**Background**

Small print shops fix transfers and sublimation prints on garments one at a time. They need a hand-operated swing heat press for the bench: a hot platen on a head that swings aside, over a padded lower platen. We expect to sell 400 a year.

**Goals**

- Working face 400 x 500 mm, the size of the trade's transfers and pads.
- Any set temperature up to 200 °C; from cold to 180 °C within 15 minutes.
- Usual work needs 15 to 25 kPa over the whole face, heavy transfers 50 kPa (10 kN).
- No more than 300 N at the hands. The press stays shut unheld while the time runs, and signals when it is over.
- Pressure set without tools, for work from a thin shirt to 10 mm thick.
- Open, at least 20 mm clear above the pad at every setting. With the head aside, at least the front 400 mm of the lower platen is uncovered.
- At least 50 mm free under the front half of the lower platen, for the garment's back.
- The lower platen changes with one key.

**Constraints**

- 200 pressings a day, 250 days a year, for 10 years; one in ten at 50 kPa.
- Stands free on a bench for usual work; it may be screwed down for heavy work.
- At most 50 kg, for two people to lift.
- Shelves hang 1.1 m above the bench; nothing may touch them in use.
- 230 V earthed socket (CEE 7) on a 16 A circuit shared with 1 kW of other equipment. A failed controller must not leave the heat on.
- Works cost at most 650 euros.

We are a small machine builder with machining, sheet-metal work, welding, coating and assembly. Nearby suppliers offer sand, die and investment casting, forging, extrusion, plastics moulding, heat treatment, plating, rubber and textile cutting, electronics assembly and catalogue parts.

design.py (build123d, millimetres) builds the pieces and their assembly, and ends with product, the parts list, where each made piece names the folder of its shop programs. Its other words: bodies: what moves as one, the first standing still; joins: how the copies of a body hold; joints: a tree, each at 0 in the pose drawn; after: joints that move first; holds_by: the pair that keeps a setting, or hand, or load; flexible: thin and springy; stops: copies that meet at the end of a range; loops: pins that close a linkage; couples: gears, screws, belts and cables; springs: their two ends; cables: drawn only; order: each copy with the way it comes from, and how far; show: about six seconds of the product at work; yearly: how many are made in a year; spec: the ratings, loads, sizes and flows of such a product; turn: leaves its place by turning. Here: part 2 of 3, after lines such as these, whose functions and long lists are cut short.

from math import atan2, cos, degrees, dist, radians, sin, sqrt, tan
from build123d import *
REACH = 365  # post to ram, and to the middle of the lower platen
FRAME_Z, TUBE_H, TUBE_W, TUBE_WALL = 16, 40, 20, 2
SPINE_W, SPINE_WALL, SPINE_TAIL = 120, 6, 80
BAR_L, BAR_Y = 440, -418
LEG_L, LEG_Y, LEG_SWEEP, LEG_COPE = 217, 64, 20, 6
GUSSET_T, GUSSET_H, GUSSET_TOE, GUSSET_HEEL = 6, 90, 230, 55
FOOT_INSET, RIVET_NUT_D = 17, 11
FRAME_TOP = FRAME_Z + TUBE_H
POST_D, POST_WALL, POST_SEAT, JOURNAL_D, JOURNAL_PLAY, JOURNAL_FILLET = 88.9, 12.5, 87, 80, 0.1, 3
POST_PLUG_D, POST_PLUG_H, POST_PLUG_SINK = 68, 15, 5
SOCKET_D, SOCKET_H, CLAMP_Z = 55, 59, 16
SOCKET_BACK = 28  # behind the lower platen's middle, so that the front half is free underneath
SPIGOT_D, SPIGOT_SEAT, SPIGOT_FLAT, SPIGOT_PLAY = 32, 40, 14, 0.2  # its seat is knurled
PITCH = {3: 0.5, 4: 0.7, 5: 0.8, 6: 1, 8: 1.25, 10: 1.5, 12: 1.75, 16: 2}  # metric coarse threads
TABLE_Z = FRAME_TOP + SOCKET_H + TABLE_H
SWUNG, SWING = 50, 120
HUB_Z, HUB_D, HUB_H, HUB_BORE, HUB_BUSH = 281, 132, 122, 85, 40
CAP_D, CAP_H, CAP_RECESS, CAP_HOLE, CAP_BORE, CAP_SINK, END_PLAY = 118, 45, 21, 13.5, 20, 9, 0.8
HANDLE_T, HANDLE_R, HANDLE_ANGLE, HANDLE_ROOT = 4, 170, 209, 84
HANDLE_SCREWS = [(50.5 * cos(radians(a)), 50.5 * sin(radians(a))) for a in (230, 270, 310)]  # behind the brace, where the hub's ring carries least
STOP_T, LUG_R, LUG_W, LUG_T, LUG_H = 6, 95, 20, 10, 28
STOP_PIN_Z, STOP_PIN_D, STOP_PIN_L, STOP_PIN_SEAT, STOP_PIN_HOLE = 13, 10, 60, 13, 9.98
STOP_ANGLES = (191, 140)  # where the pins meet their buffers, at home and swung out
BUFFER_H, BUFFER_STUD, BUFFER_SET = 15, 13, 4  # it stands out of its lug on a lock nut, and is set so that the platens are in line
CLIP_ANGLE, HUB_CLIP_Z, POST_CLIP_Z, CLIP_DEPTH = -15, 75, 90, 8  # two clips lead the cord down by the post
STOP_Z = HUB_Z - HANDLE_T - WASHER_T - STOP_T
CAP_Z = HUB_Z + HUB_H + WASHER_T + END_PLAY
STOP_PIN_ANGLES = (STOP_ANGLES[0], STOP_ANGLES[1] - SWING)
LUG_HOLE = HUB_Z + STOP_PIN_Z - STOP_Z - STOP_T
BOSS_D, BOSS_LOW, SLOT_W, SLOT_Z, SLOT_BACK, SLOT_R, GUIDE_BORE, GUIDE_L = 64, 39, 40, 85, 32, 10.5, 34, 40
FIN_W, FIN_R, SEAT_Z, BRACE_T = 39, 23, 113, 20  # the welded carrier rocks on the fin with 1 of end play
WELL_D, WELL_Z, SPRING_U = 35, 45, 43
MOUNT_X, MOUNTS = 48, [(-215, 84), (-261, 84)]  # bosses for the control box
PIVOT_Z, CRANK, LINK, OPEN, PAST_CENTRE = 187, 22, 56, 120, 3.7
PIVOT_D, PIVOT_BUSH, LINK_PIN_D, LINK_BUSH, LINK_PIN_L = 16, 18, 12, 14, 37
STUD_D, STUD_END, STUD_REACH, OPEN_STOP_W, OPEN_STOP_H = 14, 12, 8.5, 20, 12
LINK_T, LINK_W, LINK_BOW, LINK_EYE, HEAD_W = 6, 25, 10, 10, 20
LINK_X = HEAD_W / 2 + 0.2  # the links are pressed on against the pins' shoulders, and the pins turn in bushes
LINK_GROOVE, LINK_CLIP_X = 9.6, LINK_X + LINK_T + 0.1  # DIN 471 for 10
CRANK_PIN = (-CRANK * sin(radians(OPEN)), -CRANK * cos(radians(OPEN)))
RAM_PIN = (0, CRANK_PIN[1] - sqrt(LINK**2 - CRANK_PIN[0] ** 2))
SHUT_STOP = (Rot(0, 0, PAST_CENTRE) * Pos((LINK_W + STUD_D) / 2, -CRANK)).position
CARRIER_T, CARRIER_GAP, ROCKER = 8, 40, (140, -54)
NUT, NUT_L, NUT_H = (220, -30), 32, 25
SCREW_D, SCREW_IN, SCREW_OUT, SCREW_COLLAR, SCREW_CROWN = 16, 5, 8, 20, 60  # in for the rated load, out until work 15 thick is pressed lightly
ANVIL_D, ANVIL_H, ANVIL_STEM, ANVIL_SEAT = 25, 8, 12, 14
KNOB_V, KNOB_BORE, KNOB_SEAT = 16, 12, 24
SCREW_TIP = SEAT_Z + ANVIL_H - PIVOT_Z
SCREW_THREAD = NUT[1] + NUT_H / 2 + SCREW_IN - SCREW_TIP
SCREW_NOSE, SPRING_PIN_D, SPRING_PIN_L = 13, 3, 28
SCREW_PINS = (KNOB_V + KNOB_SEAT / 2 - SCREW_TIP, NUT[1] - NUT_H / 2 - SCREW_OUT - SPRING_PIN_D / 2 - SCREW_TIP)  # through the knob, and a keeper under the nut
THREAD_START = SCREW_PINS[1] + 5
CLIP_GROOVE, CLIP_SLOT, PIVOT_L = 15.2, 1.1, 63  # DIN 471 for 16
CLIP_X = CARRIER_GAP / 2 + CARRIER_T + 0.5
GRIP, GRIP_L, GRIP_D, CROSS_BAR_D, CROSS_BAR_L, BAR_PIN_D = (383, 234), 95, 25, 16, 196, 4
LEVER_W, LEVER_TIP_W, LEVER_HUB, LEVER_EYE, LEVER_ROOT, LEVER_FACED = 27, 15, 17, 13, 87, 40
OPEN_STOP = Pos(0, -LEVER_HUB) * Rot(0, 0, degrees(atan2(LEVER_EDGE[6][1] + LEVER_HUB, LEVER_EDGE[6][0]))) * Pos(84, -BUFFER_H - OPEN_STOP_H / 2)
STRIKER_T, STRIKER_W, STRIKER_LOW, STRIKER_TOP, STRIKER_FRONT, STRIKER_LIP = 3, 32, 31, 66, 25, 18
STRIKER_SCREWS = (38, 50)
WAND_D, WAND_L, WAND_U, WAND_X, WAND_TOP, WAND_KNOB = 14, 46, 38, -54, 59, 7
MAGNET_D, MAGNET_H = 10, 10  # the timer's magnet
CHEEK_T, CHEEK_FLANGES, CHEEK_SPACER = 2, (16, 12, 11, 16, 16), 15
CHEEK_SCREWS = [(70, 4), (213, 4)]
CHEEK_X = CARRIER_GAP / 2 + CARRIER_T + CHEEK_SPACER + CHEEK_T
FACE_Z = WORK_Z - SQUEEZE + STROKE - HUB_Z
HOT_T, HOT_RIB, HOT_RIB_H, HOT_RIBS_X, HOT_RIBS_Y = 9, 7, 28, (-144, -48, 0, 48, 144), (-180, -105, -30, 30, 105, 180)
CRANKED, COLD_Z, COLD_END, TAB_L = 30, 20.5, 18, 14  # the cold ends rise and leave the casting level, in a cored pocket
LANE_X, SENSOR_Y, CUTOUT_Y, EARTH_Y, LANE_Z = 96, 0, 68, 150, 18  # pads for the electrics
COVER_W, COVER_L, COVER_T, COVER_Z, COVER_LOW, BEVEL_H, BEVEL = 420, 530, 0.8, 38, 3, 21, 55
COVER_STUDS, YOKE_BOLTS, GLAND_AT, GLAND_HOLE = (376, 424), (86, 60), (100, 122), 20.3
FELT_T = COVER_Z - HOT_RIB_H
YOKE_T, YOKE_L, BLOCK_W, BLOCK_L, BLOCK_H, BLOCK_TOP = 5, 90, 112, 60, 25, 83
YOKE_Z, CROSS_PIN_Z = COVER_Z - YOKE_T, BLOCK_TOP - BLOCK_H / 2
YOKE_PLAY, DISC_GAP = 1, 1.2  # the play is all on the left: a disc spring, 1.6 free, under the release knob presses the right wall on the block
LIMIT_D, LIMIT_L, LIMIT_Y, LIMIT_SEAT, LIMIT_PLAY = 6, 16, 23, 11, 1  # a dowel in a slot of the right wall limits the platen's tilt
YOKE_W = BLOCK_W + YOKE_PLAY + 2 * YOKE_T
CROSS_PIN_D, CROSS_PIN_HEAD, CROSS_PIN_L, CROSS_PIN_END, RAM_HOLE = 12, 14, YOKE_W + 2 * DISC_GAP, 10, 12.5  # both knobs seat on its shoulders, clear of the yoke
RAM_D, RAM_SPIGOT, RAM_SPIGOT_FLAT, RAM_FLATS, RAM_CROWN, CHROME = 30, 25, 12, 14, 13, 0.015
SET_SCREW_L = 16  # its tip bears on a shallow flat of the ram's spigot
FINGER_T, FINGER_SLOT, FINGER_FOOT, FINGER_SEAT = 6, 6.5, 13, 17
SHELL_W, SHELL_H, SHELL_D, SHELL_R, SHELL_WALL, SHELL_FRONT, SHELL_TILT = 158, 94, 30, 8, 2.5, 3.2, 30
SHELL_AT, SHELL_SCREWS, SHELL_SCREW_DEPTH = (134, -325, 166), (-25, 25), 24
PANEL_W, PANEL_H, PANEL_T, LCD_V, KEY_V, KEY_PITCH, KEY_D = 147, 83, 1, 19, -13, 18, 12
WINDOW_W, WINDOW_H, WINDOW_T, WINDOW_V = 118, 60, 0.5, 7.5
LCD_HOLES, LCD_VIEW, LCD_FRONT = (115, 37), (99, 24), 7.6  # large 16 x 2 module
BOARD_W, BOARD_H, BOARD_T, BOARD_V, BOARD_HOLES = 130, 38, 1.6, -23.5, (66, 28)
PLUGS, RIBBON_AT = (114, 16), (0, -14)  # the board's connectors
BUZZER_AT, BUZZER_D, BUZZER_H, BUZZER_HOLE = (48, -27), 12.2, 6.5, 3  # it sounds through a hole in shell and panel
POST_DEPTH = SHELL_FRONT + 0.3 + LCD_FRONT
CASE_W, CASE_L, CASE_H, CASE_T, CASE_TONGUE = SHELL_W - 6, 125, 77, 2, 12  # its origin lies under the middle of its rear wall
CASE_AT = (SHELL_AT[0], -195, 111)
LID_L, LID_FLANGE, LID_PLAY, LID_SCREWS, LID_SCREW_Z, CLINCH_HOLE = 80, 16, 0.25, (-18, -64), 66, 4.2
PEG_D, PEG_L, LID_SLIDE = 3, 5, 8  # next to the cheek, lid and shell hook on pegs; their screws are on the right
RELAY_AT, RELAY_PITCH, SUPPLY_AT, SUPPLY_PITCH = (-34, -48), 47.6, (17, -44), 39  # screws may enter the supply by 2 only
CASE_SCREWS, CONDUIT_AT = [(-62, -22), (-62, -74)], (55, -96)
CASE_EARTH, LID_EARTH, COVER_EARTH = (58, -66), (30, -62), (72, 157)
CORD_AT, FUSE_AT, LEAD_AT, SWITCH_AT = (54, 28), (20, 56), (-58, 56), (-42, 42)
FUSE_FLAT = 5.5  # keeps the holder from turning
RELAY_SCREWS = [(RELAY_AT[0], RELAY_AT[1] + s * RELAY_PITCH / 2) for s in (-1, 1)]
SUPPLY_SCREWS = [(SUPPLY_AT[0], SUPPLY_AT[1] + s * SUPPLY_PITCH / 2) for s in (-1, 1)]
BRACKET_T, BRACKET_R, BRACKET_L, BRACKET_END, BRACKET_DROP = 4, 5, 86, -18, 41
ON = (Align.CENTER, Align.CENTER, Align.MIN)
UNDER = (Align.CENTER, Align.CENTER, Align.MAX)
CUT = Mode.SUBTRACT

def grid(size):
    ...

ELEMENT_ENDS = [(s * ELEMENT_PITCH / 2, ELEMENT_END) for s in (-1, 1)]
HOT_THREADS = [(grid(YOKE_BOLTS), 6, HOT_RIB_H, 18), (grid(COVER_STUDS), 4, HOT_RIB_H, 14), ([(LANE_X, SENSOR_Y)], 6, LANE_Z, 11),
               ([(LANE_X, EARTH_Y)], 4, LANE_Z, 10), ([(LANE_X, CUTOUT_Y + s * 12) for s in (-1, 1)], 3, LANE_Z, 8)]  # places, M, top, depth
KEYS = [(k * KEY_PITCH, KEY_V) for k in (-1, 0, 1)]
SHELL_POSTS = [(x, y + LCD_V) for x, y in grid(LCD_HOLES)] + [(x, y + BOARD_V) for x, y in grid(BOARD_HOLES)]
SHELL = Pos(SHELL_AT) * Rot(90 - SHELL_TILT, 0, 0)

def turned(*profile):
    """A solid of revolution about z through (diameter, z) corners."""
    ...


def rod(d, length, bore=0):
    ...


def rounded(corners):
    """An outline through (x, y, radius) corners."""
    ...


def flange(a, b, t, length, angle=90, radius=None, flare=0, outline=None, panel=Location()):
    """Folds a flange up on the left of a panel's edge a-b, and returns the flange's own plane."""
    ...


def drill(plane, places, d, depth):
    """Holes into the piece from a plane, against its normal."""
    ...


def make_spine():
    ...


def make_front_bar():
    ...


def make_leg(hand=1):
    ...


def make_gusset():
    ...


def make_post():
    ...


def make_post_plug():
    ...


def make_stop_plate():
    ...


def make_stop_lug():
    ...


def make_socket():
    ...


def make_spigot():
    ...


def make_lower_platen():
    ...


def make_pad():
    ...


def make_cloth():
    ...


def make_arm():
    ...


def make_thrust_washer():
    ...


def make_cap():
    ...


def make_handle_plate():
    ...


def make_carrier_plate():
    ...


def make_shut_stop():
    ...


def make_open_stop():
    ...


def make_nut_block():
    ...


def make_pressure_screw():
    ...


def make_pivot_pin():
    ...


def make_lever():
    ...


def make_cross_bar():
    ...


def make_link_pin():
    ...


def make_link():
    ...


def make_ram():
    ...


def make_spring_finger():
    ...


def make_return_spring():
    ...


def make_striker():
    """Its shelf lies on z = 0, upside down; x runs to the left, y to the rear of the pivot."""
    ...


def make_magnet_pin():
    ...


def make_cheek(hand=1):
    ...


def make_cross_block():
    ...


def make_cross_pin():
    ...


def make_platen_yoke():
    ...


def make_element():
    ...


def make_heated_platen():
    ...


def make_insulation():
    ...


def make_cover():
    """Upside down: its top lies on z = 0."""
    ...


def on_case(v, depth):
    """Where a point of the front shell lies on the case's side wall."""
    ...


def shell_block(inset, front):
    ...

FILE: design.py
def shell_moulding():
    with BuildPart() as shell:
        add(shell_block(0, 0))
        add(shell_block(SHELL_WALL, SHELL_FRONT), mode=CUT)
        with BuildSketch():
            RectangleRounded(PANEL_W + 0.6, PANEL_H + 0.6, 4.3)
        extrude(amount=-PANEL_T, mode=CUT)
        with BuildSketch(Plane.XY.offset(-SHELL_FRONT)), Locations(*SHELL_POSTS):
            Circle(6.4 / 2)
        extrude(amount=SHELL_FRONT - POST_DEPTH, taper=1)
        drill(Plane.XY.offset(-SHELL_FRONT), SHELL_POSTS, 2.3, POST_DEPTH)
        drill(Plane.XY, KEYS, KEY_D + 1, SHELL_FRONT)
        drill(Plane.XY, [BUZZER_AT], BUZZER_HOLE, SHELL_FRONT)
        with Locations((0, LCD_V)):
            Box(LCD_VIEW[0] + 2, LCD_VIEW[1] + 2, SHELL_FRONT, align=UNDER, mode=CUT)
    return shell.part


def make_front_shell():
    with BuildPart() as shell:
        add(shell_moulding())
        drill(Plane.YZ.offset(SHELL_W / 2), [(v, -SHELL_SCREW_DEPTH) for v in SHELL_SCREWS], 3.5, SHELL_W)
    return shell.part


def make_front_panel():
    with BuildPart() as panel:
        with BuildSketch():
            RectangleRounded(PANEL_W, PANEL_H, 4)
            with Locations((0, LCD_V)):
                RectangleRounded(*LCD_VIEW, 1, mode=CUT)
            with Locations(BUZZER_AT):
                Circle(BUZZER_HOLE / 2, mode=CUT)
            with Locations(*KEYS):
                Circle(KEY_D / 2 + 0.4, mode=CUT)
        extrude(amount=PANEL_T)
    return panel.part


def make_window():
    """Clear, over the display and round the keys."""
    with BuildPart() as window:
        with BuildSketch():
            with Locations((0, WINDOW_V)):
                RectangleRounded(WINDOW_W, WINDOW_H, 4)
            with Locations(*KEYS):
                Circle(KEY_D / 2 + 0.4, mode=CUT)
        extrude(amount=WINDOW_T)
    return window.part


def make_board():
    with BuildPart() as board:
        Box(BOARD_W, BOARD_H, BOARD_T, align=ON)
        with Locations(*grid(BOARD_HOLES)):
            Hole(3.2 / 2)
    return board.part


def make_case():
    t, half, tongue = CASE_T, CASE_W / 2 - 2 * CASE_T, SHELL_H / 2 - SHELL_R - 1
    wall = [(-2 * t, 2 * t), (1 - CASE_L, 2 * t), on_case(-tongue, SHELL_D + 1), on_case(-tongue, SHELL_D - CASE_TONGUE),
            on_case(tongue, SHELL_D - CASE_TONGUE), on_case(tongue, SHELL_D + 1), (1 - LID_L, CASE_H - t), (-2 * t, CASE_H - t)]
    side, rear = Plane.YZ.offset(CASE_W / 2), Plane.XZ.offset(t)
    with BuildPart() as case:
        with Locations((0, -2 * t)):
            Box(2 * half, CASE_L - 1 - 2 * t, t, align=(Align.CENTER, Align.MAX, Align.MIN))
        flange((-half, -2 * t), (half, -2 * t), t, CASE_H - 0.5 - 2 * t)
        flange((half, -2 * t), (half, 1 - CASE_L), t, 0, outline=[(-2 * t - y, z - 2 * t) for y, z in wall])
        flange((-half, 1 - CASE_L), (-half, -2 * t), t, 0, outline=[(y + CASE_L - 1, z - 2 * t) for y, z in wall])
        for places, d in [(CASE_SCREWS + RELAY_SCREWS, 4.5), ([CASE_EARTH], 4), (SUPPLY_SCREWS, 3.4), ([CONDUIT_AT], GLAND_HOLE)]:
            drill(Plane.XY.offset(t), places, d, t)
        for place, d in [(CORD_AT, GLAND_HOLE), (LEAD_AT, 12.5)]:
            drill(rear, [place], d, t)
        for face, d in [(side, CLINCH_HOLE), (side.offset(t - CASE_W), PEG_D)]:
            drill(face, [on_case(v, SHELL_SCREW_DEPTH) for v in SHELL_SCREWS] + [(y, LID_SCREW_Z) for y in LID_SCREWS], d, t)
        with BuildSketch(Plane.XZ), Locations(FUSE_AT):
            Circle(12.5 / 2)
            with Locations((0, FUSE_FLAT + 0.1)):
                Rectangle(12.5, 2, align=(Align.CENTER, Align.MIN), mode=CUT)
        with BuildSketch(side), Locations(SWITCH_AT):
            Rectangle(22, 28.7)
        with BuildSketch(Plane.XZ), Locations((-20, 42)), GridLocations(7, 0, 7, 1):  # vents
            SlotOverall(40, 3, rotation=90)
        extrude(amount=t, both=True, mode=CUT)
    return case.part


def make_lid():
    """Upside down: its top lies on z = 0."""
    t, half = CASE_T, CASE_W / 2 - CASE_T + LID_PLAY
    with BuildPart() as lid:
        Box(2 * half, LID_L, t, align=(Align.CENTER, Align.MAX, Align.MIN))
        flange((half, 0), (half, -LID_L), t, LID_FLANGE)
        flange((-half, -LID_L), (-half, 0), t, LID_FLANGE)
        holes = [(y, CASE_H + t - LID_SCREW_Z) for y in LID_SCREWS]
        drill(Plane.YZ, holes, 3.6, CASE_W)
        with BuildSketch(Plane.YZ), Locations(*[(y - LID_SLIDE / 2, z) for y, z in holes]):  # bayonet slots for the pegs
            SlotCenterToCenter(LID_SLIDE, 3.6)
            with Locations((-LID_SLIDE / 2, 0)):
                Rectangle(3.6, LID_FLANGE, align=(Align.CENTER, Align.MIN))
        extrude(amount=CASE_W, mode=CUT)
        drill(Plane.XY.offset(t), [(-LID_EARTH[0], LID_EARTH[1])], 4, t)
    return lid.part


def make_box_bracket():
    """Upside down under the case, about the same origin: x runs to the left."""
    root = CASE_AT[0] - MOUNT_X - BRACKET_T - BRACKET_R
    with BuildPart() as bracket:
        with BuildSketch():
            add(rounded([(-BRACKET_END, -BRACKET_L, 5), (root, -BRACKET_L, 0), (root, 0, 0), (-BRACKET_END, 0, 5)]))
        extrude(amount=BRACKET_T)
        flange((root, 0), (root, -BRACKET_L), BRACKET_T, BRACKET_DROP - BRACKET_T - BRACKET_R, radius=BRACKET_R)
        drill(Plane.XY.offset(BRACKET_T), [(-x, y) for x, y in CASE_SCREWS + RELAY_SCREWS], 4, BRACKET_T)
        drill(Plane.YZ.offset(CASE_AT[0] - MOUNT_X), [(y - CASE_AT[1], CASE_AT[2] - z) for y, z in MOUNTS], 6.6, BRACKET_T)
    return bracket.part


# Bought parts
def hexagon(flats, low, high, bore=0):
    with BuildPart() as piece:
        with BuildSketch(Plane.XY.offset(low)):
            RegularPolygon(flats / 2, 6, major_radius=False)
            if bore:
                Circle(bore / 2, mode=CUT)
        extrude(amount=high - low)
    return piece.part


def cap_screw(m, length):
    head, key = {3: (5.5, 2.5), 4: (7, 3), 6: (10, 5), 10: (16, 8), 12: (18, 10)}[m]
    return turned((0, -length), (m, -length), (m, 0), (head, 0), (head, 0.9 * m), (head - 0.2 * m, m), (0, m)) - hexagon(key, 0.45 * m, m)


def button_screw(length):
    return turned((0, -length), (5, -length), (5, 0), (9.5, 0), (9.5, 0.4), (7.6, 1.8), (4.2, 2.75), (0, 2.75)) - hexagon(3, 1, 3)


def countersunk_screw(length):
    return turned((0, -length), (5, -length), (5, -3.1), (11.2, 0), (0, 0)) - hexagon(3, -2.2, 0)


def pan_screw(d, length, point=0.4):
    with BuildPart() as screw:
        add(turned((0, -length), (d - point, -length), (d, point - length), (d, 0), (5.5, 0), (5.5, 1.4), (3.6, 2.4), (0, 2.4)))
        with Locations((0, 0, 1)), PolarLocations(0, 2, angular_range=180):
            Box(3, 0.7, 2, align=ON, mode=CUT)
    return screw.part


def make_dome_nut():
    return hexagon(7, 0, 3.2) + turned((0, 3), (6.6, 3), (6.6, 5.2), (5.4, 6.9), (2.6, 8), (0, 8)) - rod(4, 4.8)


def circlip(groove, lug):
    with BuildPart() as clip:
        with BuildSketch():
            with Locations((0, 0.4)):
                Circle(groove / 2 + 0.5 * lug)
            with PolarLocations((groove + lug) / 2 + 0.2, 2, -115, 100):
                Circle(lug / 2)
                Circle(0.23 * lug, mode=CUT)
            Circle(groove / 2, mode=CUT)
            Rectangle(0.25 * groove, groove, align=(Align.CENTER, Align.MAX), mode=CUT)
        extrude(amount=1)
    return clip.part


def make_buffer():
    return turned((0, 1.5), (13, 1.5), (13, 0), (15, 0), (12.6, BUFFER_H - 0.6), (11.4, BUFFER_H), (0, BUFFER_H))


def make_buffer_stud():
    return turned((0, -BUFFER_STUD), (4, -BUFFER_STUD), (4, 0), (13, 0), (13, 1.5), (0, 1.5))


def make_peg():
    return turned((0, -PEG_L), (PEG_D - 0.7, -PEG_L), (PEG_D, 0.9 - PEG_L), (PEG_D, 0), (5.2, 0), (4.2, 1.1), (2.2, 1.7), (0, 1.8))


def make_cord_clip():
    """The screw stands on the origin, the cord runs along y."""
    with BuildPart() as clip:
        with BuildSketch(Plane.XZ), Locations((-12, 0)):
            Rectangle(17, 2.4, align=Align.MIN)
            with Locations((0, 5.4)):
                Circle(5.4)
                Circle(4.2, mode=CUT)
        extrude(amount=5, both=True)
        Hole(4.4 / 2)
    return clip.part

def make_star_knob():
    with BuildPart() as piece:
        with BuildSketch(Plane.XY.offset(8)) as star:
            Circle(12.5)
            with PolarLocations(14, 7):
                Circle(3.75, mode=CUT)
            fillet(star.vertices(), 1.5)
        extrude(amount=8)
        fillet(piece.edges().group_by(Axis.Z)[-1], 1)
        add(turned((0, -10), (5, -10), (5, 0), (12, 0), (12, 8), (0, 8)))
    return piece.part


def make_fuse_holder():
    with BuildPart() as holder:
        add(turned((0, -34), (3, -34), (3, -28), (10, -28), (10, -12), (12, -12), (12, 0), (16, 0), (16, 3), (12, 3), (12, 9), (0, 9)))
        with Locations((0, -FUSE_FLAT)):
            Box(12, 2, 12, align=(Align.CENTER, Align.MAX, Align.MAX), mode=CUT)
    return holder.part


def tube_plug(width, wall):
    with BuildPart() as plug:
        with BuildSketch():
            RectangleRounded(TUBE_H, width, 2 * wall)
        extrude(amount=5)
        fillet(plug.edges().group_by(Axis.Z)[-1], 2)
        with BuildSketch():
            RectangleRounded(TUBE_H - 2 * wall, width - 2 * wall, wall)
            RectangleRounded(TUBE_H - 2 * wall - 4, width - 2 * wall - 4, 1, mode=CUT)
        extrude(amount=-10)
    return plug.part


def knob(d, height, hub_d, hub_h, bore, depth):
    with BuildPart() as piece:
        with Locations((0, 0, hub_h)):
            Cylinder(d / 2, height, align=ON)
        fillet(piece.edges().filter_by(GeomType.CIRCLE), 0.4 * height if hub_h > 1 else 2)
        Cylinder(hub_d / 2, hub_h + 1, align=ON)
        Cylinder(bore / 2, depth, align=ON, mode=CUT)
    return piece.part


def make_pressure_knob():
    with BuildPart() as piece:
        add(knob(50, 24, 30, 27, KNOB_BORE, KNOB_SEAT))
        drill(Plane.XZ.offset(15), [(0, KNOB_SEAT / 2)], SPRING_PIN_D, 30)
    return piece.part


def make_grip():
    ribs = [(d, z + dz) for z in range(4, GRIP_L - 10, 8) for d, dz in [(GRIP_D, 0), (GRIP_D, 5), (GRIP_D - 2, 6), (GRIP_D - 2, 7)]]
    bore, seat = CROSS_BAR_D - 0.5, (CROSS_BAR_L - LEVER_TIP_W) / 2
    return turned((bore, 0), (GRIP_D, 0), *ribs, (GRIP_D, GRIP_L - 3), (GRIP_D - 5, GRIP_L), (0, GRIP_L), (0, seat), (bore, seat))


def make_swing_handle():
    return turned((0, -16), (8, -16), (8, 0), (18, 0), (24, 68), (24, 78), (20, 80), (0, 80))

def gland(m, bore):
    """Thread m x 1.5"""
    body = turned((bore, -7), (m, -7), (m, 0), (m + 1, 0), (m + 1, 16), (m + 3, 16), (m + 2, 20), (0.75 * m, 24), (bore, 24))
    return body + hexagon(m + 4, 0, 5.8, bore) + hexagon(m + 4, 7, 16, bore)


def make_conduit_fitting():
    """M20 x 1.5"""
    return turned((0, -7), (20, -7), (20, 0), (15, 0), (15, 11), (0, 11)) + hexagon(24, 0, 4) - Pos(0, 0, -7) * rod(12.4, 18)


def make_cutout():
    with BuildPart() as cutout:
        with BuildSketch():
            SlotOverall(32, 10, rotation=90)
            with GridLocations(0, 24, 1, 2):
                Circle(3.4 / 2, mode=CUT)
        extrude(amount=1)
        Cylinder(8, 12, align=ON)
        Cylinder(1.5, 15, align=ON)  # reset button
        with Locations((0, 0, 11)):
            Box(28, 6.3, 0.8)
    return cutout.part


def make_relay():
    with BuildPart() as relay:
        Box(45, 60, 23, align=ON)
        with Locations((0, 0, 3)), GridLocations(0, 60, 1, 2):
            Box(10, 23, 20, align=ON, mode=CUT)
        with GridLocations(0, RELAY_PITCH, 1, 2):
            Hole(4.5 / 2)
    return relay.part


def make_supply():
    with BuildPart() as supply:
        Box(51, 62.5, 28, align=ON)
        with Locations((0, -31.25, 16)):
            Box(51, 28, 12, align=ON, mode=CUT)
        drill(Plane.XY.offset(3), [(0, s * SUPPLY_PITCH / 2) for s in (-1, 1)], 3, 3)
    return supply.part


def make_switch_housing():
    with BuildPart() as housing:
        Box(31, 25, 2.2, align=ON)
        Box(28.2, 21.7, 17, align=UNDER)
        with BuildSketch(Plane.XZ):  # snap wedges
            Polygon((14, -0.8), (14, -11), (14.8, -3.4), align=None)
            mirror(about=Plane.YZ)
        extrude(amount=5, both=True)
        with Locations((0, 0, -4)):
            Box(26, 20, 7, align=ON, mode=CUT)
        with Locations((5, 0, -17)), GridLocations(10, 11, 2, 2):
            Box(0.8, 6.3, 9, align=UNDER)
    return housing.part


def make_switch_rocker():
    with BuildPart() as rocker:
        with BuildSketch(Plane.XZ):
            Polygon((-12, -1), (0, -3.2), (11.5, 2), (11.5, 6), (0, 2.8), (-12, 2.8), align=None)
        extrude(amount=9.9, both=True)
    return rocker.part


def make_display():
    with BuildPart() as display:
        Box(122, 44, 1.6, align=UNDER)
        with Locations(*grid(LCD_HOLES)):
            Hole(3.5 / 2)
        Box(109, 32, LCD_FRONT, align=ON)
        with Locations((0, 0, LCD_FRONT)):
            Box(LCD_VIEW[0] + 4, LCD_VIEW[1] + 4, 2, align=UNDER, mode=CUT)
    return display.part


def make_plug():
    with BuildPart() as plug:
        add(turned((0, 0), (36.8, 0), (36.8, 17.5), (39.5, 17.5), (39.5, 21), (20, 38), (11, 62), (0, 62)))
        with GridLocations(19, 0, 2, 1):
            Cylinder(4.8 / 2, 19, align=UNDER)
    return plug.part


# Places
HEAD = Location((0, 0, HUB_Z), (0, 0, SWUNG))
TOGGLE = HEAD * Pos(0, -REACH, PIVOT_Z)
SIDE = TOGGLE * Plane.YZ.location  # u, v and the width of the toggle
HOT = HEAD * Pos(0, -REACH, FACE_Z)
FACE, CASE = HEAD * SHELL, HEAD * Pos(CASE_AT)
TABLE, SOCKET = Pos(0, -REACH, TABLE_Z), Pos(0, SOCKET_BACK - REACH, FRAME_TOP) * Rot(0, 0, 90)  # its clamp screw is on the right
FLIP, TO_RIGHT, TO_LEFT, TO_FRONT, TO_REAR = Rot(0, 180, 0), Rot(0, 90, 0), Rot(0, -90, 0), Rot(90, 0, 0), Rot(-90, 0, 0)
LEGS = [Pos(s * SPINE_W / 2, LEG_Y, FRAME_Z) * Rot(0, 0, 90 - s * (90 - LEG_SWEEP)) for s in (1, -1)]
TUBE_ENDS = [leg * Pos(LEG_L, 0) for leg in LEGS] + [Pos(0, BAR_Y, FRAME_Z) * Rot(0, 0, a) * Pos(BAR_L / 2, 0) for a in (0, 180)]
FEET = [end * Pos(-FOOT_INSET, 0) for end in TUBE_ENDS]
SIDES = [Location(), FLIP]  # to the right and to the left of the middle plane
STOP_PINS = [HEAD * Rot(0, 0, a) * Pos(HUB_D / 2 - STOP_PIN_SEAT, 0, STOP_PIN_Z) * TO_RIGHT for a in STOP_PIN_ANGLES]
LUGS = [Rot(0, 0, a) * Pos(LUG_R, 0, STOP_Z + STOP_T) * Rot(0, 0, turn) * Pos(0, -(STOP_PIN_D + LUG_T) / 2 - BUFFER_H - BUFFER_SET) for a, turn in zip(STOP_ANGLES, (0, 180))]
REST = SIDE * OPEN_STOP * Plane.YZ.location.inverse()  # the open stop, square to the lever's underside
BUFFERS = [lug * Pos(0, LUG_T / 2 + BUFFER_SET, LUG_HOLE) * TO_REAR for lug in LUGS] + [REST * Pos(0, 0, OPEN_STOP_H / 2)]
CLIPS = [HEAD * Rot(0, 0, CLIP_ANGLE) * Pos(HUB_D / 2, 0, HUB_CLIP_Z) * Plane.YZ.location, Rot(0, 0, 90) * Pos(POST_D / 2, 0, FRAME_Z + POST_CLIP_Z) * Plane.YZ.location]
WAND = TOGGLE * Pos(WAND_X, WAND_U, WAND_TOP)
HANDLE = HEAD * Rot(0, 0, HANDLE_ANGLE) * Pos(HANDLE_R, 0)
PRESSURE = TOGGLE * Pos(0, NUT[0])
GLANDS = [HOT * Pos(*GLAND_AT, COVER_Z + COVER_T), CASE * Pos(CONDUIT_AT) * FLIP, CASE * Pos(CORD_AT[0], 0, CORD_AT[1]) * TO_REAR]
FUSE = CASE * Pos(FUSE_AT[0], 0, FUSE_AT[1]) * TO_REAR
SWITCH = CASE * Pos(CASE_W / 2, *SWITCH_AT) * TO_RIGHT * Rot(0, 0, 180)  # tabs uppermost: their receptacles pass over the supply
LEAD = CASE * Pos(LEAD_AT[0], 0, LEAD_AT[1]) * TO_REAR
FIXINGS = [CASE * Pos(0, y, LID_SCREW_Z) for y in LID_SCREWS] + [FACE * Pos(0, v, -SHELL_SCREW_DEPTH) for v in SHELL_SCREWS]
EARTHS = [HOT * Pos(LANE_X, EARTH_Y, LANE_Z), CASE * Pos(*CASE_EARTH, CASE_T), CASE * Pos(*LID_EARTH, CASE_H) * FLIP,
          HOT * Pos(*COVER_EARTH, COVER_Z - 4) * Rot(180, 0, 0)]  # bare seats on platen, case and lid, and a nut on the cover's stud
# On the case's stud the cord's earth has the first nut to itself; those of supply, lid and platen lie under the second
RINGS = EARTHS + [EARTHS[0] * Location((0, 0, 1), 180)] + [EARTHS[1] * Location((0, 0, 4.7 + k), 90 + 90 * k) for k in range(3)]
TOP_RINGS = [RINGS[k] for k in (4, 1, 2, 3, 7)]
REED = SIDE * Pos(-23, 9, CHEEK_T - CHEEK_X) * Rot(0, 0, 58)
PLUG = Pos(-210, 330, 19.75) * Rot(0, 0, 60) * TO_FRONT

if __name__ == "__main__":
    carrier_plate, link, cheek_screw, spacer, box_screw = make_carrier_plate(), make_link(), button_screw(25), rod(16, CHEEK_SPACER, 5.3), pan_screw(3, 8)
    pivot_pin, link_pin, washer, gusset = make_pivot_pin(), make_link_pin(), make_thrust_washer(), make_gusset()
    link_angle = degrees(atan2(-CRANK_PIN[0], CRANK_PIN[1] - RAM_PIN[1]))
    assembly = Compound(children=[
        Location((0, 0, FRAME_Z), (0, 0, 90)) * make_spine(),  # Spine-1
        Pos(0, BAR_Y, FRAME_Z) * make_front_bar(),  # Front bar-1
        LEGS[0] * make_leg(1),  # Right leg-1
        LEGS[1] * make_leg(-1),  # Left leg-1
        Pos(0, 0, FRAME_Z) * make_post(),  # Post-1
        Pos(0, 0, CAP_Z + CAP_RECESS - POST_PLUG_SINK - POST_PLUG_H) * make_post_plug(),  # Post plug-1
        *[Pos(x, 0, FRAME_TOP) * Plane.YZ.location * gusset for x in (POST_D / 2, -POST_D / 2 - GUSSET_T)],  # Gusset
        Pos(0, 0, STOP_Z) * make_stop_plate(),  # Stop plate-1
        *[place * make_stop_lug() for place in LUGS],  # Stop lug
        *[place * make_buffer() for place in BUFFERS],  # Buffer
        *[place * make_buffer_stud() for place in BUFFERS],  # Buffer stud
        *[place * Pos(0, 0, -BUFFER_SET) * hexagon(7, 0, 2, 4) for place in BUFFERS[:2]],  # Buffer nut
        *[place * make_cord_clip() for place in CLIPS],  # Cord clip
        *[place * Pos(0, 0, 2.4) * cap_screw(4, 8) for place in CLIPS],  # Clip screw
        SOCKET * make_socket(),  # Socket-1
        *[end * Pos(0, 0, TUBE_H / 2) * TO_RIGHT * tube_plug(TUBE_W, TUBE_WALL) for end in TUBE_ENDS],  # Tube plug
        Pos(0, SPINE_TAIL, FRAME_Z + TUBE_H / 2) * Rot(0, 0, 90) * TO_RIGHT * tube_plug(SPINE_W, SPINE_WALL),  # Spine plug-1
        *[foot * turned((9, -1.5), (16, -1.5), (16, 0), (RIVET_NUT_D, 0), (RIVET_NUT_D, 16.5), (8, 16.5), (8, 8.5), (9, 8.5)) for foot in FEET],  # Rivet nut
        *[foot * (Pos(0, 0, -8) * rod(8, 35) + hexagon(13, -8, -3)) for foot in FEET],  # Foot stud
        *[foot * turned((0, -FRAME_Z), (29, -FRAME_Z), (30, -14), (29, -10), (22, -8), (0, -8)) for foot in FEET],  # Foot pad
        SOCKET * Pos(0, -SPIGOT_FLAT - 20, CLAMP_Z) * TO_FRONT * cap_screw(10, 20),  # Clamp screw-1
        SOCKET * Pos(0, 0, SOCKET_H) * make_spigot(),  # Spigot-1
        TABLE * make_lower_platen(),  # Lower platen-1
        TABLE * make_pad(),  # Pad-1
        TABLE * make_cloth(),  # Cloth-1
        *[Pos(0, 0, z) * washer for z in (STOP_Z + STOP_T, HUB_Z + HUB_H)],  # Thrust washer
        Pos(0, 0, CAP_Z) * make_cap(),  # Cap-1
        Pos(0, 0, CAP_Z + CAP_H - CAP_SINK) * cap_screw(12, 35),  # Cap screw-1
        HEAD * make_arm(),  # Arm-1
        *[HEAD * Pos(0, 0, z) * rod(HUB_BORE, HUB_BUSH, JOURNAL_D) for z in (0.5, HUB_H - HUB_BUSH - 0.5)],  # Hub bush
        HEAD * Pos(0, -REACH, SLOT_Z - GUIDE_L - 2) * rod(GUIDE_BORE, GUIDE_L, RAM_D),  # Guide bush-1
        HEAD * Pos(0, NUT[0] - REACH, SEAT_Z) * (rod(ANVIL_D, ANVIL_H) + FLIP * rod(ANVIL_STEM + 0.02, ANVIL_SEAT)),  # Anvil-1
        *[place * rod(STOP_PIN_D, STOP_PIN_L) for place in STOP_PINS],  # Stop pin
        HEAD * Pos(0, 0, -HANDLE_T) * make_handle_plate(),  # Handle plate-1
        *[HEAD * Pos(*p, -HANDLE_T) * FLIP * countersunk_screw(16) for p in HANDLE_SCREWS],  # Plate screw
        HANDLE * make_swing_handle(),  # Swing handle-1
        HANDLE * Pos(0, 0, -HANDLE_T) * FLIP * (hexagon(13, 0, 6.8, 8) + rod(12, 9.2, 8)),  # Handle nut-1
        *[SIDE * Pos(0, 0, x) * carrier_plate for x in (CARRIER_GAP / 2, -CARRIER_GAP / 2 - CARRIER_T)],  # Carrier plate
        PRESSURE * Pos(0, 0, NUT[1]) * make_nut_block(),  # Nut block-1
        *[SIDE * Pos(SHUT_STOP) * side * Pos(0, 0, CARRIER_GAP / 2) * make_shut_stop() for side in SIDES],  # Shut stop
        REST * make_open_stop(),  # Open stop-1
        *[SIDE * Pos(p) * pivot_pin for p in ((0, 0), ROCKER)],  # Pivot pin
        *[SIDE * Pos(p) * side * Pos(0, 0, CLIP_X) * circlip(CLIP_GROOVE, 3.7) for p in ((0, 0), ROCKER) for side in SIDES],  # Circlip
        PRESSURE * Pos(0, 0, SCREW_TIP) * make_pressure_screw(),  # Pressure screw-1
        PRESSURE * Pos(0, 0, KNOB_V) * make_pressure_knob(),  # Pressure knob-1
        *[PRESSURE * Pos(0, SPRING_PIN_L / 2, SCREW_TIP + z) * TO_FRONT * rod(SPRING_PIN_D, SPRING_PIN_L, 1.8) for z in SCREW_PINS],  # Screw pin
        SIDE * make_lever(),  # Lever-1
        SIDE * Pos(0, 0, -10) * rod(PIVOT_BUSH, 20, PIVOT_D),  # Lever bush-1
        SIDE * Pos(GRIP) * make_cross_bar(),  # Cross bar-1
        SIDE * Pos(GRIP[0], GRIP[1] + 12) * TO_FRONT * rod(BAR_PIN_D, 24, 2.4),  # Bar pin-1
        *[SIDE * Pos(GRIP) * side * Pos(0, 0, LEVER_TIP_W / 2) * make_grip() for side in SIDES],  # Grip
        TOGGLE * Pos(0, 0, STRIKER_TOP) * FLIP * make_striker(),  # Striker-1
        *[TOGGLE * Pos(0, LEVER_ROOT - STRIKER_T, v) * TO_FRONT * button_screw(12) for v in STRIKER_SCREWS],  # Striker screw
        WAND * Pos(-WAND_D / 2 - STRIKER_T, 0, -WAND_KNOB) * TO_LEFT * make_star_knob(),  # Striker knob-1
        WAND * make_magnet_pin(),  # Magnet pin-1
        WAND * Pos(0, 0, -WAND_L) * rod(MAGNET_D, MAGNET_H),  # Magnet-1
        *[SIDE * Pos(*p, -HEAD_W / 2) * rod(LINK_BUSH, HEAD_W, LINK_PIN_D) for p in (CRANK_PIN, RAM_PIN)],  # Link bush
        *[SIDE * Pos(p) * link_pin for p in (CRANK_PIN, RAM_PIN)],  # Link pin
        *[SIDE * Pos(*RAM_PIN, x) * Rot(0, 0, link_angle) * link for x in (LINK_X, -LINK_X - LINK_T)],  # Link
        *[SIDE * Pos(p) * side * Pos(0, 0, LINK_CLIP_X) * circlip(LINK_GROOVE, 3.3) for p in (CRANK_PIN, RAM_PIN) for side in SIDES],  # Link circlip
        HOT * Pos(0, 0, BLOCK_TOP) * make_ram(),  # Ram-1
        SIDE * Pos(*RAM_PIN, -FINGER_T / 2) * make_spring_finger(),  # Spring finger-1
        HEAD * Pos(0, SPRING_U - REACH, WELL_Z) * make_return_spring(),  # Return spring-1
        SIDE * Pos(0, 0, -CHEEK_X) * make_cheek(1),  # Left cheek-1
        SIDE * Pos(0, 0, CHEEK_X) * FLIP * make_cheek(-1),  # Right cheek-1
        *[SIDE * Pos(p) * side * Pos(0, 0, CARRIER_GAP / 2 + CARRIER_T) * spacer for side in SIDES for p in CHEEK_SCREWS],  # Cheek spacer
        *[SIDE * Pos(p) * side * Pos(0, 0, CHEEK_X) * cheek_screw for side in SIDES for p in CHEEK_SCREWS],  # Cheek screw
        REED * Box(23, 8, 6, align=ON),  # Timer switch-1
        HOT * Pos(0, 0, CROSS_PIN_Z) * make_cross_block(),  # Cross block-1

        HOT * Pos(0, RAM_SPIGOT_FLAT + SET_SCREW_L, CROSS_PIN_Z) * TO_REAR * turned((0, -SET_SCREW_L), (6, -SET_SCREW_L), (6, 0), (0, 0)),  # Set screw-1
        HOT * Pos(0, 0, CROSS_PIN_Z) * TO_RIGHT * make_cross_pin(),  # Cross pin-1
        HOT * Pos((BLOCK_W + YOKE_PLAY) / 2 - LIMIT_SEAT, LIMIT_Y, CROSS_PIN_Z) * TO_RIGHT * rod(LIMIT_D, LIMIT_L),  # Limit pin-1
        HOT * Pos(-CROSS_PIN_L / 2, 0, CROSS_PIN_Z) * TO_LEFT * knob(30, 12, 20, 1, 8, CROSS_PIN_END + 1),  # Flat knob-1
        HOT * Pos(YOKE_W / 2, 0, CROSS_PIN_Z) * TO_RIGHT * turned((25, 0), (25, 0.7), (12.2, 1.6), (12.2, 0.9)),  # Disc spring-1
        HOT * Pos(CROSS_PIN_L / 2, 0, CROSS_PIN_Z) * TO_RIGHT * knob(32, 20, 22, 14, 8, 14),  # Release knob-1
        HOT * Pos(0, 0, YOKE_Z) * make_platen_yoke(),  # Platen yoke-1
        HOT * make_heated_platen(),  # Heated platen-1
        HOT * make_element(),  # Element-1
        HOT * Pos(LANE_X, SENSOR_Y, LANE_Z) * (hexagon(10, 0, 4) + Pos(0, 0, -7) * rod(6, 17)),  # Sensor-1
        HOT * Pos(LANE_X, CUTOUT_Y, LANE_Z) * make_cutout(),  # Cut-out-1
        *[HOT * Pos(LANE_X, CUTOUT_Y + s * 12, LANE_Z + 1) * cap_screw(3, 6) for s in (-1, 1)],  # Cut-out screw

        *[place * (rod(8, 1, 4.3) + Pos(7, 0, 0.5) * Box(8, 4, 1) + Pos(6, 0, 1.5) * TO_RIGHT * rod(3, 5)) for place in RINGS],  # Earth terminal
        *[place * Pos(0, 0, 1) * rod(9, 0.5, 4.3) for place in TOP_RINGS],  # Earth washer
        TOP_RINGS[0] * Pos(0, 0, 1.5) * cap_screw(4, 10),  # Earth screw-1
        EARTHS[1] * Pos(0, 0, -CASE_T) * rod(4, 16),  # Case earth stud-1
        EARTHS[2] * Pos(0, 0, -CASE_T) * rod(4, 8),  # Lid earth stud-1
        EARTHS[3] * Pos(0, 0, -4) * (rod(5.5, 0.8) + rod(4, 10)),  # Cover earth stud-1
        *[place * Pos(0, 0, 1.5) * hexagon(7, 0, 3.2, 4) for place in TOP_RINGS[1:]],  # Earth nut
        EARTHS[3] * Pos(0, 0, -3.2) * hexagon(7, 0, 3.2, 4),  # Earth nut-5
        HOT * Pos(0, 0, HOT_RIB_H) * make_insulation(),  # Insulation-1
        HOT * Pos(0, 0, COVER_Z + COVER_T) * FLIP * make_cover(),  # Cover-1
        *[HOT * Pos(*p, HOT_RIB_H) * rod(16, YOKE_Z - HOT_RIB_H, 6.4) for p in grid(YOKE_BOLTS)],  # Yoke spacer
        *[HOT * Pos(*p, COVER_Z + COVER_T) * rod(12, 0.5, 6.4) for p in grid(YOKE_BOLTS)],  # Yoke washer
        *[HOT * Pos(*p, COVER_Z + COVER_T + 0.5) * cap_screw(6, 25) for p in grid(YOKE_BOLTS)],  # Yoke bolt
        *[HOT * Pos(*p, HOT_RIB_H) * rod(8, FELT_T, 4.3) for p in grid(COVER_STUDS)],  # Cover spacer
        *[HOT * Pos(*p, COVER_Z + 5) * turned((0, -25), (4, -25), (4, 0), (0, 0)) for p in grid(COVER_STUDS)],  # Cover stud
        *[HOT * Pos(*p, COVER_Z + COVER_T) * make_dome_nut() for p in grid(COVER_STUDS)],  # Dome nut
        *[place * make_conduit_fitting() for place in GLANDS[:2]],  # Conduit fitting
        GLANDS[2] * gland(20, 12.4),  # Cord gland-1
        *[place * Pos(0, 0, -t - 3) * hexagon(24, 0, 3, 20) for place, t in zip(GLANDS, (COVER_T, CASE_T, CASE_T))],  # Gland nut
        CASE * FLIP * make_box_bracket(),  # Box bracket-1
        *[HEAD * Pos(MOUNT_X + BRACKET_T, *p) * TO_RIGHT * cap_screw(6, 16) for p in MOUNTS],  # Bracket bolt
        CASE * make_case(),  # Case-1
        *[CASE * Pos(*p, CASE_T) * cap_screw(4, 6) for p in CASE_SCREWS],  # Case screw
        CASE * Pos(*RELAY_AT, CASE_T) * make_relay(),  # Relay-1
        *[CASE * Pos(*p, CASE_T + 3) * cap_screw(4, 10) for p in RELAY_SCREWS],  # Relay screw
        CASE * Pos(*SUPPLY_AT, CASE_T) * make_supply(),  # Power supply-1
        *[CASE * Pos(p) * FLIP * cap_screw(3, 4) for p in SUPPLY_SCREWS],  # Supply screw
        SWITCH * make_switch_housing(),  # Mains switch-1
        SWITCH * make_switch_rocker(),  # Mains rocker-1
        FUSE * make_fuse_holder(),  # Fuse holder-1
        FUSE * Pos(0, 0, -CASE_T - 3) * hexagon(15, 0, 3, 12),  # Fuse nut-1
        LEAD * gland(12, 4),  # Lead gland-1
        LEAD * Pos(0, 0, -CASE_T - 3) * hexagon(15, 0, 3, 12),  # Lead nut-1
        *[place * Pos(CASE_W / 2 - CASE_T, 0) * TO_LEFT * turned((3, -0.9), (CLINCH_HOLE, -0.9), (CLINCH_HOLE, 0), (6.3, 0), (6.3, 1.5), (3, 1.5)) for place in FIXINGS],  # Box nut
        *[place * Pos(CASE_T - CASE_W / 2, 0) * TO_RIGHT * make_peg() for place in FIXINGS],  # Box peg
        CASE * Pos(0, 0, CASE_H + CASE_T) * FLIP * make_lid(),  # Lid-1
        *[place * Pos(CASE_W / 2 + LID_PLAY + CASE_T, 0) * TO_RIGHT * box_screw for place in FIXINGS[:2]],  # Box screw
        FACE * make_front_shell(),  # Front shell-1
        *[place * Pos(SHELL_W / 2 - 0.08, 0) * TO_RIGHT * box_screw for place in FIXINGS[2:]],  # Box screw
        FACE * Pos(0, 0, -PANEL_T) * make_front_panel(),  # Front panel-1
        FACE * make_window(),  # Window-1
        FACE * Pos(0, LCD_V, -POST_DEPTH) * make_display(),  # Display-1
        FACE * Pos(0, LCD_V, LCD_FRONT - POST_DEPTH) * Box(LCD_VIEW[0] + 4, LCD_VIEW[1] + 4, 2, align=UNDER),  # Screen-1
        FACE * Pos(0, BOARD_V, -POST_DEPTH - BOARD_T) * make_board(),  # Board-1
        *[FACE * Pos(*p, -POST_DEPTH - BOARD_T) * FLIP * pan_screw(2.9, 8, 2.3) for p in SHELL_POSTS],  # Board screw
        *[FACE * Pos(*p, -POST_DEPTH) * Box(12, 12, 3.5, align=ON) for p in KEYS],  # Key switch
        *[FACE * Pos(*p, -POST_DEPTH) * turned((0, 4), (KEY_D, 4), (KEY_D, 11.6), (KEY_D - 2, 12.4), (0, 12.4)) for p in KEYS],  # Key
        FACE * Pos(*BUZZER_AT, -POST_DEPTH) * rod(BUZZER_D, BUZZER_H),  # Buzzer-1
        PLUG * make_plug(),  # Mains plug-1
    ])


UP, DOWN, RIGHT, LEFT, FRONT, REAR = (0, 0, 1), (0, 0, -1), (1, 0, 0), (-1, 0, 0), (0, -1, 0), (0, 1, 0)


def at(frame, *point):
    return list((frame * Pos(*point)).position)


def way(frame, direction):
    return list(Vector(at(frame, *direction)) - frame.position)


def copies(name, *numbers):
    return [f"{name}-{n}" for n in numbers or [1]]


def put(names, direction=None, travel=0, frame=HEAD):
    step = {"put": [n if n[0] == "@" or n[-1].isdigit() else n + "-1" for n in ([names] if isinstance(names, str) else names)]}
    return step | {"from": way(frame, direction), "travel": travel} if direction else step


def hooked(name, frame, *moves):
    """A step whose way out is several straight moves."""
    return put(name) | {"path": [way(frame, move) for move in moves]}


def group(name, steps, *arrival):
    return [{"group": name, "steps": steps}, put("@" + name, *arrival)]


def stop(body, frame, point, direction):
    return [body, at(frame, *point), way(frame, direction)]


def wire(colour, *stops, d=2.5):
    return {"d": d, "finish": colour, "through": list(stops)}


def back(stops):
    return [[body, point, [-v for v in direction]] for body, point, direction in stops[::-1]]


def entry(material, finish, threads):
    return {"material": material, "finish": finish, "threads": [dict(zip(("male", "d", "pitch", "from", "to"), thread)) for thread in threads]}


def made(material, finish, *names, threads=()):
    return {name: {"folder": name.lower().replace(" ", "_")} | entry(material, finish, threads) for name in names}


def bought(name, material, finish, grams, *threads):
    return {"bought": name, "grams": grams} | entry(material, finish, threads)


def along_z(male, d, pitch, start, end):
    return male, d, pitch, [0, 0, start], [0, 0, end]


BLUE, NAVY, ZINC, BLACK = "#4f7cc0 paint", "#1f4273 paint", "zinc steel", "black plastic"
AXLE, ALL_FOUR, ALL_EIGHT, HOME = way(HEAD, RIGHT), range(1, 5), range(1, 9), -SWUNG
SHUT = OPEN + PAST_CENTRE
ROCK = [degrees(travel / (NUT[0] - ROCKER[0])) for travel in (-SCREW_OUT, SCREW_IN)]
SETTING = [radians(angle) * ROCKER[0] for angle in ROCK]  # how far the pressure screw shifts the ram
TURNS = [360 * travel / PITCH[SCREW_D] for travel in (-SCREW_IN, SCREW_OUT)]
TILT = degrees(LIMIT_PLAY / LIMIT_Y)
KEY_BODIES = {f"key {n}": copies("Key", n) for n in (1, 2, 3)}
FOOT = "levelling foot M8 x 30, rubber base 30, 100 kg"
BUFFER = "rubber buffer with stud 15 x 15, M4 x 13, 55 Shore A"
MAINS_SWITCH = "snap-in mains rocker switch, 2-pole, 250 V 16 A"
DISPLAY = "backlit LCD module, 16 x 2 large characters, 5 V"
KEY = "tactile switch 12 x 12 with round cap 12, through-hole, 2.6 N"
FUSE_HOLDER = "panel fuse holder 5 x 20, 16 A, with fuse T 12.5 A 250 V"

# The conduit, and the wiring
CONDUIT = [stop("arm", GLANDS[1], (0, 0, -7), UP), stop("arm", GLANDS[1], (0, 0, 11), UP), stop("arm", HEAD, (165, -222, 46), (-0.9, 0.35, -0.25)),  # bowed to the rear: slack for the stroke
           stop("platen", GLANDS[0], (0, 0, 20), DOWN), stop("platen", GLANDS[0], (0, 0, -7), DOWN)]
CORD = stop("arm", GLANDS[2], (0, 0, -7), DOWN)
PLATEN_TAG, CORD_TAG, LID_TAG, COVER_TAG, BOND_TAG, *CASE_TAGS = [stop(body, place, (10, 0, 2), DOWN) for body, place in zip(("platen", "arm", "arm", "platen", "platen", "arm", "arm", "arm"), RINGS)]
FUSE_IN, FUSE_OUT = stop("arm", FUSE, (0, 0, -34), UP), stop("arm", FUSE, (5, 0, -22), RIGHT)
LIVE_IN, NEUTRAL_IN, LIVE_OUT, NEUTRAL_OUT = [stop("arm", SWITCH, (x, y, -26), UP) for x in (0, 10) for y in (5.5, -5.5)]
RELAY = [stop("arm", CASE * Pos(RELAY_AT), (x, y, CASE_T + 23), DOWN) for y in (22, -22) for x in (-12.7, 12.7)]
SUPPLY = [stop("arm", CASE * Pos(SUPPLY_AT), (7.62 * k, -25, CASE_T + 16), DOWN) for k in (2, 1, 0, -1, -2)]  # L, N, earth, minus, plus
TERMINALS = [stop("arm", FACE, (x + pin, BOARD_V + y, -POST_DEPTH - BOARD_T), UP) for x, y in grid(PLUGS) for pin in (-1.25, 1.25)]
TAILS = [stop("arm", FACE, (x, BOARD_V + y, -POST_DEPTH - BOARD_T - 14), UP) for x, y in grid(PLUGS)[2:]]  # where the sheaths of the two leads end
HEATER = [stop("platen", HOT, (x, y + COLD_END + TAB_L - 1, COLD_Z), FRONT) for x, y in ELEMENT_ENDS]
CUTOUT = [stop("platen", HOT, (LANE_X + s * 13, CUTOUT_Y, LANE_Z + 11.4), FRONT) for s in (1, -1)]
WIRES = [
    wire("steel", *CONDUIT, d=12),
    wire("black rubber", *back([CORD]), stop("arm", GLANDS[2], (0, 0, 24), UP), stop("arm", HEAD, (115, -85, 140), (-0.7, 0.7, -0.1)), stop("arm", CLIPS[0], (-12, 0, 5.4), FRONT),
         stop("arm", HEAD, (78, -32, -20), DOWN), stop("frame", Location(), (55, 75, 175), (-0.7, 0.1, -0.7)), stop("frame", CLIPS[1], (-12, 0, 5.4), FRONT),
         stop("frame", Location(), (-10, 120, 50), (-0.4, 0.8, -0.4)), stop("frame", PLUG, (0, 0, 62), DOWN), d=8.4),
    wire("brown plastic", CORD, FUSE_IN), wire("brown plastic", FUSE_OUT, LIVE_IN), wire("blue plastic", CORD, NEUTRAL_IN), wire("green plastic", CORD, CORD_TAG),
    wire("brown plastic", *back([LIVE_OUT]), RELAY[0]), wire("brown plastic", *back([LIVE_OUT]), SUPPLY[0]), wire("blue plastic", *back([NEUTRAL_OUT]), SUPPLY[1]),
    wire("green plastic", *back([CASE_TAGS[0]]), SUPPLY[2]), wire("green plastic", *back([CASE_TAGS[1]]), LID_TAG),
    # What runs to the hot platen is nickel wire in glass braid
    wire("white silicone", *back([RELAY[1]]), *CONDUIT, stop("platen", HOT, (105, 110, 32), FRONT), CUTOUT[0]),
    wire("white silicone", *back([CUTOUT[1]]), stop("platen", HOT, (83, 105, 33), REAR), stop("platen", HOT, (38, 175, 33), REAR), stop("platen", HOT, (30, 210, 27), DOWN), HEATER[1]),
    wire("blue silicone", *back([NEUTRAL_OUT]), *CONDUIT, stop("platen", HOT, (48, 150, 32), (-0.85, 0.5, 0)), stop("platen", HOT, (5, 185, 29), (-0.5, 0.8, -0.3)),
         stop("platen", HOT, (-14, 209, 22), LEFT), HEATER[0]),
    wire("green silicone", *back([CASE_TAGS[2]]), *CONDUIT, PLATEN_TAG), wire("green silicone", *back([BOND_TAG]), COVER_TAG),
    wire("black plastic", *back([SUPPLY[3]]), TERMINALS[0], d=1.5), wire("red plastic", *back([SUPPLY[4]]), TERMINALS[1], d=1.5),
    wire("black plastic", *back([RELAY[2]]), TERMINALS[2], d=1.5), wire("red plastic", *back([RELAY[3]]), TERMINALS[3], d=1.5),
    wire("grey silicone", *back(TAILS[:1]), *CONDUIT, stop("platen", HOT, (LANE_X, 100, 33), FRONT), stop("platen", HOT, (LANE_X, SENSOR_Y, LANE_Z + 10), FRONT), d=4),  # sheathed pair
    wire("black plastic", stop("carrier", REED, (11.5, 0, 3), RIGHT), *[stop("carrier", TOGGLE, (-38, u, 26), REAR) for u in (10, 205)], stop("carrier", TOGGLE, (-10, 250, 26), (0.7, 0.7, 0)),
         stop("carrier", TOGGLE, (35, 270, 10), RIGHT), stop("arm", LEAD, (0, 0, 24), DOWN), stop("arm", LEAD, (0, 0, -7), DOWN), TAILS[1], d=3.5),  # sheathed pair
    *[wire("grey plastic", TAILS[k // 2], end, d=1.2) for k, end in enumerate(TERMINALS[4:])],
    wire("grey plastic", stop("arm", FACE, (-32, LCD_V + 19.5, -POST_DEPTH - 1.6), DOWN), stop("arm", FACE, (RIBBON_AT[0], BOARD_V + RIBBON_AT[1], -POST_DEPTH - BOARD_T), UP), d=5),
]

product = {
    "name": "Swing-away heat press 400 x 500",
    "yearly": 400,
    "pieces": {
        **made("structural steel S355", BLUE, "Spine", "Post", "Gusset", "Stop plate", "Handle plate"),
        **made("mild steel S235", BLUE, "Front bar", "Right leg", "Left leg", "Post plug", "Socket", "Stop lug"),
        **made("aluminium A356", BLUE, "Arm", "Lever"),  # heat-treated to T6 by the foundry
        **made("aluminium A356", "aluminium", "Lower platen"),
        **made("aluminium A356", "dark grey paint", "Heated platen",  # the coat is PTFE
               threads=[(False, m, PITCH[m], [*p, top], [*p, top - depth]) for places, m, top, depth in HOT_THREADS for p in places]),
        **made("aluminium 6061-T6", BLUE, "Cap"),
        **made("aluminium 6061-T6", "aluminium", "Cross block", "Magnet pin"),
        **made("aluminium 5052-H32", BLUE, "Left cheek", "Right cheek"),
        **made("aluminium 5052-H32", NAVY, "Case", "Lid"),
        **made("aluminium 5052-H32", "aluminium", "Box bracket"),
        **made("structural steel S355", "blackened steel", "Carrier plate", "Shut stop", "Open stop"),
        **made("structural steel S355", "blackened steel", "Nut block", threads=[along_z(False, SCREW_D, PITCH[SCREW_D], -NUT_H / 2, NUT_H / 2)]),
        **made("structural steel S355", ZINC, "Link", "Spring finger"),
        **made("mild steel S235", ZINC, "Striker", "Platen yoke", "Cross bar"),
        **made("steel C45", ZINC, "Spigot"),
        **made("steel C45", "chrome", "Ram"),
        **made("alloy steel 42CrMo4", "blackened steel", "Pivot pin", "Link pin", "Cross pin"),
        **made("alloy steel 42CrMo4", "blackened steel", "Pressure screw", threads=[along_z(True, SCREW_D, PITCH[SCREW_D], THREAD_START, SCREW_THREAD - 5)]),
        **made("steel DC01", NAVY, "Cover"),
        **made("spring steel", "steel", "Return spring"),
        **made("phosphor bronze", "bronze", "Thrust washer"),
        **made("silicone", "red rubber", "Pad"),  # silicone sponge
        **made("fabric", "#0068b0 fabric", "Cloth"),  # aramid, cut and sewn
        **made("felt", "white felt", "Insulation"),  # glass-fibre mat
        **made("ABS V0", "#1c3f78 plastic", "Front shell"),
        **made("PC", "#8c8a90 plastic", "Front panel"),
        **made("PC", "clear", "Window"),
        **made("FR4", "green", "Board"),
        "Tube plug": bought("end plug for tube 40 x 20 x 2", "polyethylene", BLACK, 5),
        "Spine plug": bought("end plug for tube 120 x 40 x 6", "polyethylene", BLACK, 20),
        "Rivet nut": bought("steel rivet nut M8 for hole 11", ZINC, ZINC, 7, along_z(False, 8, 1.25, 8.5, 16.5)),
        "Foot stud": bought(FOOT, ZINC, ZINC, 15, along_z(True, 8, 1.25, -3, 27)),
        "Foot pad": bought(FOOT, "rubber", "black rubber", 6),
        "Hub bush": bought("wrapped composite bush 80 x 85 x 40", "steel with bronze and PTFE lining", "bronze", 195),
        "Guide bush": bought("wrapped composite bush 30 x 34 x 40", "steel with bronze and PTFE lining", "bronze", 60),
        "Lever bush": bought("wrapped composite bush 16 x 18 x 20", "steel with bronze and PTFE lining", "bronze", 8),
        "Link bush": bought("wrapped composite bush 12 x 14 x 20", "steel with bronze and PTFE lining", "bronze", 6),
        "Anvil": bought("rest button DIN 6321 25 x 8, stem 12 n6, hardened and ground", "hardened steel, 60 HRC", "ground steel", 43),
